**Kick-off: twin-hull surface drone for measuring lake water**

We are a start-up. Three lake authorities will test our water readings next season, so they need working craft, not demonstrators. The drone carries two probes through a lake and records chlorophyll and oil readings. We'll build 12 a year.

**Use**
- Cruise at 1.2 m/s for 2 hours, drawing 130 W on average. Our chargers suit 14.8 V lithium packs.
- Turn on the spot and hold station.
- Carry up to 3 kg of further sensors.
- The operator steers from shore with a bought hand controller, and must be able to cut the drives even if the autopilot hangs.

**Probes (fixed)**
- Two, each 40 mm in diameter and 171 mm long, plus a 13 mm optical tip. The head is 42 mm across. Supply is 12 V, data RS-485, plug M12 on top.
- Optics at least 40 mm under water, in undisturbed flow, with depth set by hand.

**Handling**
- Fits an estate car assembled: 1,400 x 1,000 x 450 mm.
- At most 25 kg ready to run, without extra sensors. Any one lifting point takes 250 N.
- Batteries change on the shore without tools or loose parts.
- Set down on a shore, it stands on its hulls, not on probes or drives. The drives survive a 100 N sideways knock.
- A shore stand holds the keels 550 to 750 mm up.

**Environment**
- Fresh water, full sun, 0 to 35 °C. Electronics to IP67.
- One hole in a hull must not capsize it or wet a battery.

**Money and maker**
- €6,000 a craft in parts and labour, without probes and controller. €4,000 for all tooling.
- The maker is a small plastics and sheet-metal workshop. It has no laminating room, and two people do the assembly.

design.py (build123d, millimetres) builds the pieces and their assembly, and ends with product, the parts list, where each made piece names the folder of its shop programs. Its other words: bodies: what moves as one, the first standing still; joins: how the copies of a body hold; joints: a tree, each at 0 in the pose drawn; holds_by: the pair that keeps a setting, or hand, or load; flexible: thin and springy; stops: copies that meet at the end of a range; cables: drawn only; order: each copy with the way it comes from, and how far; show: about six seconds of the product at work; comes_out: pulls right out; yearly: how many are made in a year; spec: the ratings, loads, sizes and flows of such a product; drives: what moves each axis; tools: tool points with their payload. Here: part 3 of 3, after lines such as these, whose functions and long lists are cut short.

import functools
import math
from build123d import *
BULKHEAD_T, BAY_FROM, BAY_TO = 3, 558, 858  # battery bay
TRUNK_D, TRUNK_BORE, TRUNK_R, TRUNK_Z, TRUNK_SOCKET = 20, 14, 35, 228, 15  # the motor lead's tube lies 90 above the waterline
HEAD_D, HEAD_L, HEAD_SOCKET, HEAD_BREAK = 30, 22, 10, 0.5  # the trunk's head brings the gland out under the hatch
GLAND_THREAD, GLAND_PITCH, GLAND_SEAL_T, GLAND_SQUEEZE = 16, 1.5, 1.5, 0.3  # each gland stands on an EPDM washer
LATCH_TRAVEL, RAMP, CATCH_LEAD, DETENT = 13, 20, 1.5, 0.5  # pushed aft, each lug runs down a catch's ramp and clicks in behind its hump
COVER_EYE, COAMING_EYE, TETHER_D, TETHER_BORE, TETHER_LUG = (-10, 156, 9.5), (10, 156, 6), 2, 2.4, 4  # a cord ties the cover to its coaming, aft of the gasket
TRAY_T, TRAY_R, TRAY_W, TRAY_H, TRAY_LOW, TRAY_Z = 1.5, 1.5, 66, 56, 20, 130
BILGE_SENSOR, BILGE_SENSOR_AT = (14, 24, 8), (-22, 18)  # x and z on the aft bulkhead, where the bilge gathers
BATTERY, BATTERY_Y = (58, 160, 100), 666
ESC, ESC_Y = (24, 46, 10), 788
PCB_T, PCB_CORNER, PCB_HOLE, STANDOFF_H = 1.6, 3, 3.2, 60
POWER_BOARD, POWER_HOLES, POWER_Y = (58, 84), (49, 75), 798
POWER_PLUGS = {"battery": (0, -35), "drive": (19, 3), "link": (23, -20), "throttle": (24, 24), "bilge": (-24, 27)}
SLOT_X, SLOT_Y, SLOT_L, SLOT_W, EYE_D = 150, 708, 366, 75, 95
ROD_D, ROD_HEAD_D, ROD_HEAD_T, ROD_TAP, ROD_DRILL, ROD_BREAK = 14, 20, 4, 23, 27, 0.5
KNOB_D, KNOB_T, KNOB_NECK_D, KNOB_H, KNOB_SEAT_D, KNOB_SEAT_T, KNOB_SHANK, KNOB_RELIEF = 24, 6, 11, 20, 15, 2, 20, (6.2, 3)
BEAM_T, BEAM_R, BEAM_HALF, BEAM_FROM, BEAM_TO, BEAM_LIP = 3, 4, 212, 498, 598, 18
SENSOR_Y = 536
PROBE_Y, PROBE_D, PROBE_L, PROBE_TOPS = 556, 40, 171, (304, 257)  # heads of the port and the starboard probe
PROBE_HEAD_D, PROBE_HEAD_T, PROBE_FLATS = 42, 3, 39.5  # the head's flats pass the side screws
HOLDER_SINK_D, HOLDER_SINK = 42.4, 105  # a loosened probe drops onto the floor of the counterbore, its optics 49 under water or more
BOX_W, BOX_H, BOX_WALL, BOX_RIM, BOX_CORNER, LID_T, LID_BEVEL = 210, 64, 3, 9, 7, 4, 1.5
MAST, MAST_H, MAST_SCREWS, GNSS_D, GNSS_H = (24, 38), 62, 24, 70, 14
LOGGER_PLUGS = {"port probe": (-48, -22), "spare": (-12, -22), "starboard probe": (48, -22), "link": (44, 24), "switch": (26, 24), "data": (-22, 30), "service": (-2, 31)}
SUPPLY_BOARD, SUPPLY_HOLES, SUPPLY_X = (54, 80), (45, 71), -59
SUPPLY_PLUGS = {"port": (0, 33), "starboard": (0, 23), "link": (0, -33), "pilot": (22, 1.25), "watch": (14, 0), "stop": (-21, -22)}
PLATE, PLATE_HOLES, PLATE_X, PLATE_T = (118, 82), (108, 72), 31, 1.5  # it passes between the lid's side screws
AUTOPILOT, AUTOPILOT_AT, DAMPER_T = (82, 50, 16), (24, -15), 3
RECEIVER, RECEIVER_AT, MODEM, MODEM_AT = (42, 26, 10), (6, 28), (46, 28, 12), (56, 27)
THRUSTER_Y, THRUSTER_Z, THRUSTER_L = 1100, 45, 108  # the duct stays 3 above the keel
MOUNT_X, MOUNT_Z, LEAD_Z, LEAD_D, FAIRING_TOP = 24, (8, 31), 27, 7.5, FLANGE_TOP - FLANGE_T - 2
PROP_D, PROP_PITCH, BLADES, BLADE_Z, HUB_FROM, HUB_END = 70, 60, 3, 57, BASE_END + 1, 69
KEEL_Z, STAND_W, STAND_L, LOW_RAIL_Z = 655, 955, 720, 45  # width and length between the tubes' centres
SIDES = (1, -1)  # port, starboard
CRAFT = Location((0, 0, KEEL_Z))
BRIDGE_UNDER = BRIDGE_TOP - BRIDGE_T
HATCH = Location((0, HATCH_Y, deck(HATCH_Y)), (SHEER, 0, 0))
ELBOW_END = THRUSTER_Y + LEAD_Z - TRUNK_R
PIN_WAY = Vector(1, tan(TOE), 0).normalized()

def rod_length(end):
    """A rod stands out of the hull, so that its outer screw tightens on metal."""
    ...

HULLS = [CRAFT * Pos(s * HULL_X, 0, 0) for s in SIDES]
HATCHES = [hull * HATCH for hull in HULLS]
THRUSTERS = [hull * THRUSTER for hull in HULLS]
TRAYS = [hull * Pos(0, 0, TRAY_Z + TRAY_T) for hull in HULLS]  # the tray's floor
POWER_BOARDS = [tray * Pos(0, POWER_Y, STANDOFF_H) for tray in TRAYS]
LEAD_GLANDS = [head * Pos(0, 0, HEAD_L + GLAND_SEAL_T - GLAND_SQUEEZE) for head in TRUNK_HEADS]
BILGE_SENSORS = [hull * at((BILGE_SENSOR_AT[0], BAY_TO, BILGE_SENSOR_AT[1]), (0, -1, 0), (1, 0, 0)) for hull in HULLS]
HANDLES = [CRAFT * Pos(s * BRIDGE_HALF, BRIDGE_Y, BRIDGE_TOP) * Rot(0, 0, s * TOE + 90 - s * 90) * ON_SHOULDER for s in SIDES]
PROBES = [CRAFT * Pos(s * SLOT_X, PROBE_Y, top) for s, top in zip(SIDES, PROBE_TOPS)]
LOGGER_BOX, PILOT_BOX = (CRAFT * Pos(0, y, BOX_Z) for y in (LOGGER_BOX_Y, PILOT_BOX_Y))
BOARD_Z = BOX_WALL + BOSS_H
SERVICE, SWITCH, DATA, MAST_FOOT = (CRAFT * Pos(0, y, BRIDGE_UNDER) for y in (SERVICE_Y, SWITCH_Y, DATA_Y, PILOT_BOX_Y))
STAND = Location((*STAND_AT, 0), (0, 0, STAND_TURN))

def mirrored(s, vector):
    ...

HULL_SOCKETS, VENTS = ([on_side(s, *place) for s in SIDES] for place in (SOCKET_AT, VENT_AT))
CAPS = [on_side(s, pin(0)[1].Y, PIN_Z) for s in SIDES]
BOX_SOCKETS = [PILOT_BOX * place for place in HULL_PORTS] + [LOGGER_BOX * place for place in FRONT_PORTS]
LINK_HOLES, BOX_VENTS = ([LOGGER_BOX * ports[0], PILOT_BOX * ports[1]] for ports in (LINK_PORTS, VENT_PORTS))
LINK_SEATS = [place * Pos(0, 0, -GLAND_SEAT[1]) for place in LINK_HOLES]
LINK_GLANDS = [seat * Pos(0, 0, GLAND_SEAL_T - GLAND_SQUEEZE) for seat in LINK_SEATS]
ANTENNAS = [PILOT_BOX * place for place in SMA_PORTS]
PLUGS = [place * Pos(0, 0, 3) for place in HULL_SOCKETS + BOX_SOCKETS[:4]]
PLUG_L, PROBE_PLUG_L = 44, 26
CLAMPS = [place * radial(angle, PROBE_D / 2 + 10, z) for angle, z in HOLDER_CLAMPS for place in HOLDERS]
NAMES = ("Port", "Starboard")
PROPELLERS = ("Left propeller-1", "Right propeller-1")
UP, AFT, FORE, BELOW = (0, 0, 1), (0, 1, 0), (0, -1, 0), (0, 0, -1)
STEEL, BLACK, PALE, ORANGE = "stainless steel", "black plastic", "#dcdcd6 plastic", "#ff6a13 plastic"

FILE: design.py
THRUSTER_PARTS = {  # copies in a thruster, grams, finish, material
    "Duct": (1, 105, BLACK, "PC"), "Motor base": (1, 18, BLACK, "PC"), "Nose cone": (1, 13, BLACK, "PC"), "Bush": (2, 0.3, "#c9c27a plastic", "acetal (POM)"),
    "Stator": (1, 42, "copper", "electrical steel M270-35A"), "Rotor": (1, 40, "blackened steel", "stainless steel 430"), "Shaft": (1, 6, STEEL, "stainless steel 316"),
    "Collar": (1, 3.5, STEEL, "stainless steel 316"), "Nose screw": (2, 0.9, STEEL, "stainless steel 316"), "Duct screw": (4, 0.4, STEEL, "stainless steel 316")}


def copies(name, first, last=None):
    return [f"{name}-{n}" for n in range(first, (last or first) + 1)]


def own(name, k, each=1):
    """The copies that belong to hull or box k."""
    return copies(name, k * each + 1, (k + 1) * each)


def heading(place, way=UP):
    return tuple(round(v, 5) + 0 for v in ((place * Pos(way)).position - place.position).normalized())


def put(names, way=None, travel=40):
    return {"put": names, "from": tuple(way), "travel": travel} if way else {"put": names}


def group(name, steps, way, travel):
    return [{"group": name, "steps": steps}, put(["@" + name], way, travel)]


def fit(name, nut_name, place):
    """A panel fitting from outside, and its nut from behind."""
    return [put([name], heading(place), 30), put([nut_name], heading(place, BELOW), 20)]


def thruster(k):
    """The copies of one bought thruster."""
    return [PROPELLERS[k], *[copy for name, (each, *_) in THRUSTER_PARTS.items() for copy in own(name, k, each)]]


def hull_steps(k):
    s = SIDES[k]
    inboard, hatch_up = (-s, 0, 0), heading(HATCH)
    pin_out, pin_in = (tuple(mirrored(s, PIN_WAY * way)) for way in (1, -1))
    unlatch = [tuple(Vector(heading(HATCH, way)) * travel) for way, travel in ((BELOW, DETENT), (FORE, LATCH_TRAVEL), (UP, 40))]  # a bayonet: the gasket gives as the lugs pass the humps
    tray = [put(own("Tray", k)), put(own("Chock", k, 2) + own("Speed controller", k), UP, 65), put(own("Standoff", k, 4), UP, 30), put(own("Standoff screw", k, 4), BELOW, 10),
            put(own("Power board", k), UP, 10), put(own("Power board screw", k, 4), UP, 10)]
    fore_socket, aft_socket = own("Tray socket", k, 2)
    bay = [put(own("Thruster pad", k)), put(own("Pad insert", k, 4), BELOW, 12), put(own("Lead trunk", k), FORE, 20), put(own("Aft bulkhead", k), FORE, 20),
           put([aft_socket, *own("Bilge sensor", k), *own("Trunk head", k)], FORE, 15), put(own("Lead gland washer", k), FORE, 10), put(own("Lead gland", k), FORE, 15),
           *group(f"tray {k + 1}", tray, FORE, 60), put(own("Keel strip", k), FORE, 15),
           *group(f"fore bulkhead {k + 1}", [put(own("Fore bulkhead", k)), put([fore_socket], AFT, 15)], FORE, 15)]
    inner = [put([f"{NAMES[k]} inner shell-1"]), *fit(f"Socket-{k + 1}", f"Hull locknut-{k + 1}", HULL_SOCKETS[k]), *fit(f"Vent-{k + 1}", f"Hull locknut-{k + 3}", VENTS[k])]
    return [put([f"{NAMES[k]} outer shell-1"]), put(own("Bow frame", k) + own("Skeg frame", k) + own("Stern frame", k), inboard, 20), *group(f"bay {k + 1}", bay, inboard, 90),
            put(own("Bow foam", k) + own("Bay foam", k) + own("Stern foam", k), inboard, 130),
            put(own("Spare post", k) + own("Front post", k) + own("Rear post", k), pin_in, 90),
            *group(f"inner shell {k + 1}", inner, pin_in, 90), put(own("Coaming", k), hatch_up, 15),
            put(own("Front boss", k) + own("Rear boss", k), pin_in, 15), put(own("Cone washer", k), pin_out, 10), put(own("Blank cap", k), heading(CAPS[k]), 10),
            put(own("Front rod", k) + own("Rear rod", k), pin_in, 175), put(own("Sealing washer", k, 2), pin_out, 10), put(own("Cup washer", k, 2), pin_out, 10), put(own("Rod screw", k, 2), pin_out, 30),
            put(thruster(k), BELOW, 30), put(own("Mount washer", k, 4), BELOW, 5), put(own("Mount screw", k, 4), BELOW, 15),  # then the gland is shut on the lead, with two spanners through the hatch
            put(own("Battery", k), UP, 140), {"put": own("Strap", k), "in_place": "tied"},
            *group(f"liner {k + 1}", [put(own("Hatch liner", k)), put(own("Hatch gasket", k), heading(HATCH, BELOW), 15)], hatch_up, 20),
            {"put": own("Hatch cover", k), "path": unlatch}]


def hull_joins(k):
    shells = [f"{NAMES[k]} {side} shell-1" for side in ("outer", "inner")]
    bonded = ("Bow frame", "Skeg frame", "Stern frame", "Keel strip", "Fore bulkhead", "Aft bulkhead", "Spare post", "Front post", "Rear post", "Thruster pad", "Coaming")
    pairs = [("Bow foam", "Bow frame", "glue"), ("Stern foam", "Skeg frame", "glue"), ("Fore bulkhead", "Bow frame", "glue"), ("Fore bulkhead", "Keel strip", "glue"),
             ("Aft bulkhead", "Keel strip", "glue"), ("Aft bulkhead", "Skeg frame", "glue"), ("Aft bulkhead", "Stern frame", "glue"), ("Thruster pad", "Skeg frame", "glue"),
             ("Bay foam", "Keel strip", "glue"), ("Bilge sensor", "Aft bulkhead", "glue"), ("Trunk head", "Lead trunk", "glue"), ("Trunk head", "Aft bulkhead", "glue"),
             ("Lead trunk", "Thruster pad", "glue"), ("Lead trunk", "Aft bulkhead", "glue"), ("Front rod", "Front boss", "glue"), ("Rear rod", "Rear boss", "glue"),
             ("Speed controller", "Tray", "glue"),  # on thermal tape, which peels off
             ("Strap", "Battery", "tie"),  # closed by its hooks and loops
             ("Hatch gasket", "Hatch liner", "glue"), ("Hatch cover", "Hatch liner", "snap"), ("Blank cap", "Spare post", "glue")]
    sets = [("Chock", 2, "Tray", "glue"), ("Pad insert", 4, "Thruster pad", "press")]  # knurled inserts are melted in
    return [[*shells, "glue"], *[[f"{name}-{k + 1}", half, "glue"] for name in bonded for half in shells], [f"Cone washer-{k + 1}", shells[0], "glue"],
            *[[f"{name}-{k + 1}", shells[1], "glue"] for name in ("Front boss", "Rear boss", "Blank cap")], *[[f"{a}-{k + 1}", f"{b}-{k + 1}", how] for a, b, how in pairs],
            *[[copy, f"{host}-{k + 1}", how] for name, each, host, how in sets for copy in own(name, k, each)],
            *[[socket, f"{end} bulkhead-{k + 1}", "glue"] for socket, end in zip(own("Tray socket", k, 2), ("Fore", "Aft"))],
            [f"Tray-{k + 1}", f"Tray socket-{2 * k + 2}", "glue"],  # a bead of elastic sealant against rattling; the sockets carry it
            *[[shells[0], bar, "rests"] for bar in copies("Cross bar", 1, 2)]]  # the whole craft lies on its two keel seams


def gland_and_vent(k):
    return [put(own("Gland washer", k), heading(LINK_SEATS[k]), 10), *fit(f"Gland-{k + 1}", f"Box locknut-{k + 6}", LINK_GLANDS[k]), *fit(f"Vent-{k + 3}", f"Box locknut-{k + 9}", BOX_VENTS[k])]


LOGGER_STEPS = [
    put(["Logger box-1"]), put(copies("Box insert", 1, 10), UP, 10), put(["Logger board-1"], UP, 70), put(copies("Board screw", 1, 4), UP, 10),
    *[step for n in (2, 3, 4) for step in fit(f"Socket-{n + 3}", f"Box locknut-{n + 1}", BOX_SOCKETS[n])], *gland_and_vent(0), put(["Logger gasket-1"], UP, 10),
    *group("logger lid", [put(["Logger lid-1"]), put(own("Lid insert", 0, 4), UP, 10), *fit("Main switch-1", "Panel nut-1", SWITCH), *fit("Data socket-1", "Panel nut-2", DATA),
                          *fit("Socket-8", "Box locknut-8", SERVICE), put(["Socket cap-2"], UP, 15)], UP, 30),
    put(copies("Lid screw", 1, 10), UP, 15), put(["Socket cap-1"], FORE, 15)]
PILOT_STEPS = [
    put(["Pilot box-1"]), put(copies("Box insert", 11, 18), UP, 10),
    *[step for n in (0, 1) for step in fit(f"Socket-{n + 3}", f"Box locknut-{n + 1}", BOX_SOCKETS[n])], *gland_and_vent(1),
    *[step for n in (0, 1) for step in ({"put": own("SMA socket", n), "path": [(-SIDES[n] * 25, 0, 0), (0, 0, 45)]}, put(own("SMA nut", n), heading(ANTENNAS[n]), 12),
                                        put(own("Antenna", n), heading(ANTENNAS[n]), 12))],
    put(["Supply board-1", "Board plate-1"], UP, 70), put(copies("Board screw", 5, 12), UP, 10), put(["Damping pad-1", "Receiver-1", "Modem-1"], UP, 70), put(["Autopilot-1"], UP, 70),
    put(["Pilot gasket-1"], UP, 10),
    *group("pilot lid", [put(["Pilot lid-1"]), put(own("Lid insert", 1, 4), UP, 10), put(["Mast gasket-1"], UP, 10), put(["Mast-1"], UP, 10), put(copies("Mast screw", 1, 2), BELOW, 20),
                         put(["GNSS head-1"], UP, 10)], UP, 20),
    put(copies("Lid screw", 11, 18), UP, 15)]
BRIDGE_STEPS = [
    put(["Bridge-1"]),
    *[step for k in (0, 1) for step in (put(own("Handle", k), heading(HANDLES[k]), 10), put(own("Handle screw", k, 2), heading(HANDLES[k]), 70), put(own("Handle nut", k, 2), heading(HANDLES[k], BELOW), 15))],
    *group("beam", [put(["Probe beam-1"]), put(copies("Clinch nut", 1, 8), BELOW, 10), put(copies("Probe holder", 1, 2), BELOW, 20), put(copies("Holder screw", 1, 8), UP, 15)], BELOW, 20),
    put(copies("Flush screw", 1, 8), UP, 15), put(["Beam stud-1"], BELOW, 20), put(["Stud nut-1"], UP, 15),
    {"group": "pilot box", "steps": PILOT_STEPS}, {"put": ["@pilot box"], "path": [(0, 0, -10), (0, -13, 0), (0, 0, -100)]},  # the GNSS head passes the slot ahead of its place
    put(copies("Domed screw", 3, 4) + copies("Flush screw", 11, 12), UP, 15),
    *group("logger box", LOGGER_STEPS, BELOW, 40), put(copies("Domed screw", 1, 2) + copies("Flush screw", 9, 10), UP, 15),
    *[step for k in (0, 1) for step in group(f"probe {k + 1}", [put(own("Probe", k) + own("Probe tip", k)), put(own("Probe plug", k), UP, 15)], UP, 250)],
    *[put([f"Clamp screw-{n}"], heading(place), 15) for n, place in enumerate(CLAMPS, 1)]]


def stand_side(k):
    return [put(copies("Stand leg", 2 * k + 1)), put(own("Low rail", k), heading(STAND, AFT), 20), put(copies("Stand leg", 2 * k + 2), heading(STAND, AFT), 20), put(own("Top rail", k), UP, 30)]


def lead(d, *points, finish="black rubber", start="craft"):
    """A cable through points (place, position in it, direction in it); start is the body that carries its first one."""
    return {"d": d, "finish": finish,
            "through": [["craft" if n else start, tuple(round(v, 2) for v in (place * Pos(point)).position), heading(place, way)] for n, (place, point, way) in enumerate(points)]}


def on_board(place, plug, way, aside=0):
    return place, (plug[0] + aside, plug[1], PCB_T), way


def hull_cables(k):
    s, hull, power, tray = SIDES[k], HULLS[k], POWER_BOARDS[k], TRAYS[k]
    pack_end, lead_y, bulge = BATTERY_Y + BATTERY[1] / 2, THRUSTER_Y + LEAD_Z, TRUNK_R * (1 - math.sqrt(0.5))
    pairs, (drive_x, drive_y) = [(-3.6, "red rubber"), (3.6, "black rubber")], POWER_PLUGS["drive"]
    link = [((0, -23, 24), (-1, 0, 0)), ((-38, -8, 16), (-0.3, 1, -0.2))] if s > 0 else [((36, -20, 26), (1, 0.2, 0)), ((54, -4, 14), (0, 1, -0.3))]  # clear of the spanners on the gland
    return [
        *[lead(3.5, (tray, (x, pack_end - 8, BATTERY[2]), UP), (tray, (x, pack_end + 6, BATTERY[2] + 15), AFT), (power, (x, POWER_PLUGS["battery"][1], 36), BELOW),
               on_board(power, POWER_PLUGS["battery"], BELOW, x), finish=colour) for x, colour in pairs],
        *[lead(3.5, (power, (drive_x, drive_y - y, PCB_T), UP), (power, (drive_x + 12, drive_y - y, 38), (1, 0, 0)), (power, (drive_x + 24, drive_y - y, 5), BELOW),
               (power, (26, drive_y - y, -26), (-1, 0, -0.3)), (tray, (6, POWER_Y + drive_y - y, ESC[2]), BELOW), finish=colour) for y, colour in pairs],
        lead(2, on_board(power, POWER_PLUGS["throttle"], UP), (power, (31, 22, 16), (1, -0.3, 0)), (power, (38, 19, 0), BELOW), (power, (20, 16, -24), (-1, -0.2, -0.6)), (tray, (0, ESC_Y + 20, ESC[2]), BELOW)),
        lead(2, on_board(power, POWER_PLUGS["bilge"], UP), (power, (-30, 33, 16), (-1, 1, 0)), (power, (-38, 46, 0), BELOW), (hull, (-46, BAY_TO - 6, TRAY_Z), BELOW),
             (BILGE_SENSORS[k], (0, BILGE_SENSOR[1] / 2, BILGE_SENSOR[2] / 2), FORE)),
        lead(LEAD_D, (tray, (-5, ESC_Y - 4, ESC[2]), UP), (power, (-27, -14, -24), (-1, 0, 0.3)), (power, (-50, -14, 8), UP), (power, (-25, -14, TRUNK_Z - TRAY_Z - TRAY_T - STANDOFF_H), (1, 0, 0)),
             (LEAD_GLANDS[k], (0, 0, 25), BELOW), (hull, (0, ELBOW_END, TRUNK_Z), AFT),
             (hull, (0, lead_y - bulge, TRUNK_Z - bulge), (0, 1, -1)), (hull, (0, lead_y, TRUNK_Z - TRUNK_R), BELOW), (THRUSTERS[k], (0, FAIRING_TOP, LEAD_Z), (0, -1, 0))),
        lead(4, on_board(power, POWER_PLUGS["link"], UP), *[(power, *point) for point in link], (power, (-s * 46, 19, 6), AFT), (HULL_SOCKETS[k], (0, 0, -14), UP)),
        lead(6, (PLUGS[k], (0, 0, PLUG_L), UP), (CRAFT, (s * 200, 812, 212), (-s, -1, 3)), (CRAFT, (s * 194, 850, 258), (0, 4, 1)), (PLUGS[k + 2], (0, 0, PLUG_L), BELOW))]


def thread_list(threads):
    return [{"male": male, "d": d, "pitch": pitch, "from": [x, 0, z0], "to": [x, 0, z1]} for male, d, pitch, x, z0, z1 in threads]


def made(name, material, finish):
    entry = {"folder": name.lower().replace(" ", "_"), "material": material, "finish": finish}
    return {**entry, "threads": thread_list(CUT_THREADS[name])} if name in CUT_THREADS else entry


def bought(name, grams, finish=BLACK, material="PA6", threads=()):
    return {"bought": name, "grams": grams, "finish": finish, "material": material, "threads": thread_list(threads)}


def standard(name):
    return {"bought": name, "finish": STEEL, "material": "stainless steel 316"}


LOGGER_PCB, SUPPLY_PCB = LOGGER_BOX * Pos(0, 0, BOARD_Z), PILOT_BOX * Pos(SUPPLY_X, 0, BOARD_Z)
MODULE_Z = BOARD_Z + PLATE_T
PILOT_TOP = MODULE_Z + DAMPER_T + AUTOPILOT[2]
LID_LOOPS = {  # each lead from a lid lies in a loop in its box, so that it is plugged with the lid held 80 above the rim
    "switch": [((13, -7, 34), (1, -0.6, 0)), ((48, -24, 40), (1, 0, 0)), ((68, -4, 42), AFT), ((44, 16, 40), (-1, 0.4, 0))],
    "data": [((-16, 47, 38), (-1, 0, 0)), ((-60, 47, 38), (-1, 0, 0)), ((-76, 31, 38), FORE), ((-60, 15, 38), (1, 0, 0)), ((-36, 24, 38), (1, 0.4, 0))],
    "service": [((-16, -34, 42), (-1, 0, 0)), ((-44, -34, 42), (-1, 0, 0)), ((-62, -16, 42), AFT), ((-20, 15, 42), (1, 0.6, 0))],
    "GNSS": [((17, -15, 44), (1, -1, 0)), ((62, -38, 46), (1, 0, 0)), ((78, -22, 47), AFT), ((62, -6, 48), (-1, 0, 0)), ((12, -1, 48), (-1, 0.1, 0))]}
PROBE_SETTINGS = (BRIDGE_UNDER - BEAM_T - HOLDER_SINK + PROBE_HEAD_T, BRIDGE_UNDER + PROBE_L - 20)  # a probe's head, lowered to measure and, unplugged, drawn out
CUT_THREADS = {"Knob bolt": [(True, 8, 1.25, 0, -KNOB_RELIEF[1], -KNOB_SHANK)], "Trunk head": [(False, GLAND_THREAD, GLAND_PITCH, 0, HEAD_L, HEAD_SOCKET)],
               **{name: [(False, 8, 1.25, 0, 0, ROD_TAP), (False, 8, 1.25, 0, rod_length(end), rod_length(end) - ROD_TAP)] for name, end in (("Front rod", -1), ("Rear rod", 1))}}
LOCKNUT = bought("gland locknut M12x1.5", 1, threads=[(False, 12, 1.5, 0, 0, 4)])
THRUSTER_NAME = "ducted underwater thruster 84 mm, left or right hand: flooded brushless motor 14.8 V 250 W, 480 rpm/V, with a potted lead 3 x 1.5 mm2"
PROBE_NAME = "submersible fluorometer probe, 40 mm, RS-485, 12 V 0.5 W"

product = {
    "name": "Catamaran water-monitoring drone",
    "yearly": 12,
    "pieces": {
        **{name: made(name, material, finish) for names, material, finish in (
            (("Port outer shell", "Port inner shell", "Starboard outer shell", "Starboard inner shell", "Spare post", "Front post", "Rear post"), "ASA", ORANGE),
            (("Bow frame", "Skeg frame", "Stern frame", "Keel strip", "Fore bulkhead", "Aft bulkhead", "Lead trunk", "Trunk head", "Chock"), "ABS", PALE),
            (("Bow foam", "Bay foam", "Stern foam"), "foam", "#e6dfb4 plastic"),
            (("Hatch gasket", "Logger gasket", "Pilot gasket", "Mast gasket", "Damping pad"), "foam", "black rubber"),
            (("Logger box", "Pilot box", "Logger lid", "Pilot lid"), "PA12", PALE),
            (("Front boss", "Rear boss", "Cone washer", "Coaming", "Hatch liner", "Tray socket", "Thruster pad"), "PA12", BLACK),
            (("Hatch cover", "Mast"), "PA12", "#2b2d31 plastic"),
            (("Blank cap",), "ASA", BLACK),
            (("Probe holder",), "acetal (POM)", BLACK),
            (("Front rod", "Rear rod"), "aluminium 6061-T6", "aluminium"),
            (("Bridge", "Tray", "Board plate"), "aluminium 5052-H32", "aluminium"),
            (("Probe beam",), "aluminium 5052-H32", "black anodised aluminium"),
            (("Knob bolt",), "stainless steel 316", STEEL),
            (("Power board", "Supply board", "Logger board"), "FR4", "green plastic"),
            (("Stand leg", "Top rail", "Cross bar", "Low rail"), "mild steel S235", "black paint")) for name in names},
        **{name: standard(size) for names, size in (
            (("Rod screw",), "ISO10642 M8x25"), (("Handle screw",), "ISO7380 M8x25"), (("Beam stud",), "ISO7380 M4x16"), (("Domed screw", "Clamp screw", "Mount screw"), "ISO7380 M4x10"),
            (("Power board screw", "Standoff screw", "Lid screw"), "ISO7380 M3x6"), (("Holder screw",), "ISO7380 M3x12"), (("Flush screw",), "ISO10642 M4x10"),
            (("Board screw",), "TAPPING 2.9x9.5"), (("Mast screw",), "TAPPING 2.9x16"), (("Handle nut",), "ISO7040 M8"), (("Stud nut",), "ISO10511 M4"),
            (("Knob washer",), "DIN137 M8"), (("Mount washer",), "DIN137 M4"), (("Clinch nut",), "CLINCH M4")) for name in names},
        "Pad insert": {"bought": "INSERT M4x6"}, "Lid insert": {"bought": "INSERT M4x6"}, "Box insert": {"bought": "INSERT M3x4"},
        "Standoff": bought("hexagon spacer M3 x 60, tapped at both ends", 3, "aluminium", "aluminium 6061-T6", [(False, 3, 0.5, 0, 0, 10), (False, 3, 0.5, 0, STANDOFF_H, STANDOFF_H - 10)]),
        "Cup washer": bought("solid finishing washer for an M8 countersunk screw", 8, STEEL, "stainless steel 316"),
        "Sealing washer": bought("EPDM washer 14 x 22 x 2", 0.5, "black rubber", "rubber EPDM"),
        "Lead gland washer": bought("EPDM sealing washer for an M16 gland, 16 x 21 x 1.5", 0.3, "black rubber", "rubber EPDM"),
        "Gland washer": bought("EPDM sealing washer for an M12 gland, 12 x 16 x 1.5", 0.2, "black rubber", "rubber EPDM"),
        "Bilge sensor": bought("potted water sensor with two stainless electrodes and a lead", 6, material="ABS"),
        **{name: bought(THRUSTER_NAME, *words) for name, (_, *words) in THRUSTER_PARTS.items()},
        **{name: bought(THRUSTER_NAME, 14, BLACK, "PC") for name in ("Left propeller", "Right propeller")},
        "Battery": bought("lithium-ion pack 4S 14.8 V 20 Ah with protection board and thermistor, XT60 lead and lifting loop", 1800, "#2456a8 plastic", "PVC"),
        "Strap": {**bought("hook-and-loop webbing strap 25 mm", 8, "black fabric", "fabric"), "flexible": True},
        "Speed controller": bought("reversible sensorless brushless speed controller 7-26 V 30 A", 35, "#1f4fa0 plastic", "aluminium 6061-T6"),
        "Autopilot": bought("autopilot with inertial sensors 5 V 2.5 W", 38, material="ABS"),
        "Receiver": bought("2.4 GHz control receiver 5 V 1 W with a switched output that holds its state when the link is lost", 14, material="ABS"),
        "Modem": bought("868 MHz telemetry modem 5 V 1 W", 22, material="ABS"),
        "GNSS head": bought("GNSS antenna and receiver with compass 5 V 0.5 W", 45, "#2b2d31 plastic", "ASA"),
        "Antenna": bought("elbow whip antenna, SMA", 18, material="TPU", threads=[(False, 6.35, 0.7, 0, 0, 5)]),
        "SMA socket": bought("sealed SMA bulkhead socket", 4, "brass", "brass C360", [(True, 6.35, 0.7, 0, -BOX_WALL, 8)]),
        "SMA nut": bought("SMA panel nut 1/4-36", 0.5, "brass", "brass C360", [(False, 6.35, 0.7, 0, 0, 2)]),
        "Main switch": bought("sealed rotary main switch 24 V 5 A, three positions (off, on, run), M16", 22, threads=[(True, 16, 1.5, 0, 0, -14)]),
        "Data socket": bought("sealed USB panel socket with screw cap, M16", 24, threads=[(True, 16, 1.5, 0, 0, -14)]),
        "Panel nut": bought("gland locknut M16x1.5", 2, threads=[(False, 16, 1.5, 0, 0, 5)]),
        "Socket": bought("sealed keyed M12 panel socket, 8 poles 2 A", 9, threads=[(True, 12, 1.5, 0, 0, -14), (True, 12, 1, 0, 3, 12)]),
        "Plug": bought("keyed M12 cable plug, 8 poles 2 A", 16, threads=[(False, 12, 1, 0, 0, 9)]),
        "Probe plug": bought("short moulded M12 cable plug, 4 poles", 10, threads=[(False, 12, 1, 0, 0, 9)]),
        "Socket cap": bought("M12 sealing cap with tether", 3, threads=[(False, 12, 1, 0, 0, 9)]),
        "Gland": {"bought": "GLAND M12", "finish": BLACK}, "Lead gland": {"bought": "GLAND M16", "finish": BLACK},
        "Vent": bought("sealed membrane breather vent M12x1.5, IP67", 3, threads=[(True, 12, 1.5, 0, 0, -9)]),
        "Hull locknut": LOCKNUT, "Box locknut": LOCKNUT,
        "Stand foot": bought("ribbed plug for square tube 20 x 20", 2, material="LDPE"),
        "Handle": bought("bridge handle, 155 mm centres, M8", 95, "#f04a24 plastic", "PA6-GF30"),
        "Probe": bought(PROBE_NAME, 520, STEEL, "stainless steel 316", [(True, 12, 1, 0, 0, 9)]),
        "Probe tip": bought(PROBE_NAME, 8, material="PVC"),
        "Hand controller": bought("hand controller with screen, two antennas and its own battery", 600, "#26282c plastic", "ABS"),
    },
    "bodies": {
        "craft": ["Bridge-1"],
        **{f"{NAMES[k].lower()} propeller": [PROPELLERS[k], *[f"{name}-{k + 1}" for name in ("Rotor", "Shaft", "Collar")]] for k in (0, 1)},
        **{f"{NAMES[k].lower()} probe": [f"{name}-{k + 1}" for name in ("Probe", "Probe tip", "Probe plug")] for k in (0, 1)},
    },
    "joins": [
        *hull_joins(0), *hull_joins(1),
        *[[copy, "Probe beam-1", "press"] for copy in copies("Clinch nut", 1, 8)],
        *[[copy, host, "press"] for host, inserts in (("Logger box-1", copies("Box insert", 1, 10)), ("Pilot box-1", copies("Box insert", 11, 18)),
                                                      ("Logger lid-1", own("Lid insert", 0, 4)), ("Pilot lid-1", own("Lid insert", 1, 4))) for copy in inserts],  # melted in
        *[[copy, "Board plate-1", "glue"] for copy in ("Damping pad-1", "Receiver-1", "Modem-1")], ["Autopilot-1", "Damping pad-1", "glue"],  # on adhesive tape
        ["GNSS head-1", "Mast-1", "glue"], *[[f"Stand foot-{n}", f"Stand leg-{n}", "press"] for n in range(1, 5)],
        *[[f"Stand leg-{n + 1}", tube, "weld"] for n in range(4) for tube in (f"Top rail-{n // 2 + 1}", f"Low rail-{n // 2 + 1}", f"Cross bar-{n % 2 + 1}")],  # MIG
        ["Hand controller-1", "Bridge-1", "rests"],
    ],
    "joints": [
        *[{"name": f"{NAMES[k].lower()} propeller", "type": "hinge", "on": "craft", "moves": f"{NAMES[k].lower()} propeller", "at": tuple((THRUSTERS[k] * Pos(0, 0, BLADE_Z)).position), "axis": AFT}
          for k in (0, 1)],
        # Set by hand before launch. At 21 kg the waterline stands 91 above the keel at the probes, whose optics go down to 15 to 28, and 128 at the thrusters
        *[{"name": f"{NAMES[k].lower()} probe", "type": "slide", "on": "craft", "moves": f"{NAMES[k].lower()} probe", "at": tuple(PROBES[k].position), "axis": UP,
           "range": [head - PROBE_TOPS[k] for head in PROBE_SETTINGS], "comes_out": True, "holds_by": [f"Clamp screw-{k + 1}", f"Probe-{k + 1}"]} for k in (0, 1)],
    ],
    "stops": [{"joint": f"{NAMES[k].lower()} probe", "at": PROBE_SETTINGS[0] - PROBE_TOPS[k], "between": [f"Probe-{k + 1}", f"Probe holder-{k + 1}"]} for k in (0, 1)],
    # Direct drive at 0.02 N m an ampere: 11 A rated, 16 A peak; 4,500 rpm on a pitch of 60 mm gives about 31 N of thrust, and the peak 45 N
    "drives": [{"joint": f"{NAMES[k].lower()} propeller", "by": [f"Stator-{k + 1}", f"Rotor-{k + 1}"], "rated": 0.22, "peak": 0.32, "speed": 27000} for k in (0, 1)],
    "tools": [{"on": "Probe beam-1", "at": (0, SENSOR_Y, KEEL_Z + BRIDGE_UNDER - BEAM_T), "payload_kg": 3}],
    # Drive rail, one in each hull: pack 14.8 V 20 Ah > XT60 > 25 A fuse > 30 A relay > XT60 > 30 A speed controller, on 2.5 mm2 > the thruster's own lead, 3 x 1.5 mm2 and 7.5 across; 11 A rated, 16 A peak.
    # That lead runs through elbow, trunk and an M16 gland, which its three staggered 3.5 mm bullet plugs pass: a thruster is changed from outside and through the hatch, where two 19 mm spanners hold body and cap. Plugs inside are drawn as cable ends
    # Logic rail, 14.8 V 0.9 A: each power board > 1.5 A fuse > hull socket > hull cable > supply board, where diodes keep the packs apart.
    # Main switch: "on" feeds the converters, so logger and autopilot work with the drives dead; only "run" also feeds the relay coils, 14.8 V 0.16 A.
    # Coils' feed: "run" > the stop latch's switch > the autopilot's switch > a 0.2 A fuse for each hull. Either switch drops both relays; each bears 50 A, and a shorted hull cable draws under 20 A until its fuse trips.
    # Stop: the hand controller's button takes the receiver's GO line low, as a dead receiver or a broken wire does. That clears the latch, whatever the autopilot does; only a new order to arm sets it again.
    # Lost link: GO keeps its state and the relays stay in. The autopilot sets neutral within 1 s, then holds station or returns home; it can be steered and stopped over the modem.
    # Watch: the autopilot reads back both switches and both relays' contacts, and will not arm if one is stuck on. Each hull's bilge sensor > power board > hull cable > autopilot raises an alarm ashore.
    # 5 V 2 A from the supply board, of which 1 A is used: autopilot, and from it receiver, modem and GNSS head. Throttle pulses, pack voltages and the watch lines run in the eight cores of the hull cables.
    # Logger board, through the link cable: its own 3.3 V, and isolated 12 V 2 W with RS-485 on the three probe sockets. The motors have no brakes or encoders.
    "cables": [
        *hull_cables(0), *hull_cables(1),
        lead(5, (PROBES[0], (0, 0, PROBE_PLUG_L), UP), (CRAFT, (SLOT_X, 594, 358), AFT), (CRAFT, (SLOT_X - 4, 630, 306), BELOW), (CRAFT, (117, 598, 268), (-2, -3, 0)), (CRAFT, (88, 520, 274), (-2, -3, 0.5)),
             (CRAFT, (-25, 488, 284), (-1, 0, 0)), (PLUGS[4], (0, 0, PLUG_L), BELOW), start="port probe"),

        lead(5, (PROBES[1], (0, 0, PROBE_PLUG_L), UP), (CRAFT, (-141, 590, 320), (1, 4, 0)), (CRAFT, (-130, 620, 290), BELOW), (CRAFT, (-104, 588, 220), (3, -2, -2)), (CRAFT, (-20, 560, 208), (6, -1, 0)),
             (CRAFT, (52, 518, 232), (1, -0.5, 1.5)), (PLUGS[5], (0, 0, PLUG_L), BELOW), start="starboard probe"),
        lead(3, (BOX_SOCKETS[0], (0, 0, -14), BELOW), (PILOT_BOX, (-25, 40, 42), (-1, 0, 0)), on_board(SUPPLY_PCB, SUPPLY_PLUGS["port"], BELOW)),
        lead(3, (BOX_SOCKETS[1], (0, 0, -14), BELOW), on_board(SUPPLY_PCB, SUPPLY_PLUGS["starboard"], BELOW)),
        lead(4, on_board(SUPPLY_PCB, SUPPLY_PLUGS["link"], UP), (LINK_GLANDS[1], (0, 0, -4), UP), (LINK_GLANDS[1], (0, 0, 22), UP),  # its loop lets either box be lowered alone
             (CRAFT, (-38, 760, 250), (2, 0, -3)), (CRAFT, (0, 773, 222), (3, 1, 0)), (CRAFT, (38, 786, 250), (2, 0, 3)),
             (LINK_GLANDS[0], (0, 0, 22), BELOW), (LINK_GLANDS[0], (0, 0, -12), BELOW), on_board(LOGGER_PCB, LOGGER_PLUGS["link"], BELOW)),
        lead(3, on_board(SUPPLY_PCB, SUPPLY_PLUGS["pilot"], UP), (PILOT_BOX, (-24, -3, 45), (1, -0.2, 0)), (PILOT_BOX, (-9, -6, PILOT_TOP), BELOW)),
        lead(3, on_board(SUPPLY_PCB, SUPPLY_PLUGS["watch"], UP), (PILOT_BOX, (-30, -12, 47), (1, -0.7, 0)), (PILOT_BOX, (-9, -22, PILOT_TOP), BELOW)),
        *[lead(2.5, (PILOT_BOX, (x, 2, PILOT_TOP), UP), (PILOT_BOX, (x, 15, PILOT_TOP + 12), AFT), (PILOT_BOX, (x, y, MODULE_Z + size[2]), BELOW)) for (x, y), size in ((RECEIVER_AT, RECEIVER), (MODEM_AT, MODEM))],
        lead(2, (PILOT_BOX, (-8, 34, MODULE_Z + RECEIVER[2]), UP), (PILOT_BOX, (-48, -6, 50), (-1, -1, 0)), on_board(SUPPLY_PCB, SUPPLY_PLUGS["stop"], BELOW)),
        lead(2, (PILOT_BOX, (-8, 24, MODULE_Z + RECEIVER[2]), UP), (PILOT_BOX, (-45, 10, 44), (-3, -1, 0)), (ANTENNAS[1], (0, 0, -14), UP)),
        lead(2, (PILOT_BOX, (70, 22, MODULE_Z + MODEM[2]), UP), (PILOT_BOX, (70, 5, 42), FORE), (ANTENNAS[0], (0, 0, -14), UP)),
        lead(3, (PILOT_BOX, (8, -6, PILOT_TOP), UP), *[(PILOT_BOX, *point) for point in LID_LOOPS["GNSS"]], (MAST_FOOT, (0, 0, -8), UP), (MAST_FOOT, (0, 0, MAST_H + 3.5), UP)),
        *[lead(3, (BOX_SOCKETS[n + 2], (0, 0, -14), BELOW), on_board(LOGGER_PCB, LOGGER_PLUGS[name], BELOW)) for n, name in enumerate(("port probe", "starboard probe", "spare"))],
        *[lead(2.5, (place, (0, 0, -depth), BELOW), *[(LOGGER_BOX, *point) for point in LID_LOOPS[name]], on_board(LOGGER_PCB, LOGGER_PLUGS[name], BELOW))
          for place, depth, name in ((SWITCH, 22, "switch"), (DATA, 18, "data"), (SERVICE, 14, "service"))],
        lead(2, (DATA, (-5, 0, 25), (-1, 0, 0.3)), (DATA, (-32, 0, 17), BELOW), (DATA, (-13, 0, 5.5), (1, 0, 0))),  # the caps' tethers
        *[lead(2, (place, (3.5, 0, 17.5), (1, 0, 0.3)), (place, (21, 0, 11), BELOW), (place, (9.5, 0, 2), (-1, 0, 0))) for place in (SERVICE, BOX_SOCKETS[4])],
        *[lead(TETHER_D, (hatch, (COVER_EYE[0] - TETHER_LUG / 2, *COVER_EYE[1:]), (-1, 0, 0)), (hatch, (-30, 185, 3), AFT), (hatch, (0, 215, 3), (1, 0, 0)), (hatch, (30, 185, 3), FORE),
               (hatch, (COAMING_EYE[0] + TETHER_LUG / 2, *COAMING_EYE[1:]), (-1, 0, 0))) for hatch in HATCHES],  # the hatch covers' tethers
    ],
    "order": [
        *stand_side(0), put(copies("Cross bar", 1, 2), heading(STAND, (1, 0, 0)), 20), *group("stand side", stand_side(1), heading(STAND, (1, 0, 0)), 20),
        put(copies("Stand foot", 1, 4), BELOW, 20),
        *[step for k in (0, 1) for step in group(f"{NAMES[k].lower()} hull", hull_steps(k), UP, 60)],
        *group("bridge", BRIDGE_STEPS, UP, 240),
        *[put(own(name, k, 2), mirrored(s, -PIN_WAY), 25) for k, s in enumerate(SIDES) for name in ("Knob washer", "Knob bolt")],
        *[put([f"Plug-{n + 1}"], heading(place), 15) for n, place in enumerate(PLUGS)],
        put(["Hand controller-1"], UP, 20),
    ],
    "show": [
        {"move": {f"{NAMES[k].lower()} probe": PROBE_SETTINGS[0] - PROBE_TOPS[k] for k in (0, 1)}, "seconds": 1},
        *[{"move": {"port propeller": port, "starboard propeller": starboard}, "seconds": seconds, "steady": True}
          for port, starboard, seconds in ((1080, -1080, 2), (1620, -540, 1), (1080, -1080, 1), (540, -540, 1))],
    ],
    "spec": {
        "grams": 17500 + 6000 + 600,
        "volts": 14.8, "watts": 130, "run_hours": 2, "ip": 67,  # cruising at 1.2 m/s
        "loads": [{"on": "Handle-1", "newtons": 250, "way": UP},  # the whole craft with its payload
                  {"on": "Motor base-1", "newtons": 45, "way": FORE}, {"on": "Duct-2", "newtons": 100, "way": (1, 0, 0)},  # peak thrust; a knock
                  {"joint": "port propeller", "newton_metres": 0.32}, {"on": "Probe beam-1", "newtons": 30, "way": BELOW}],
    },
}
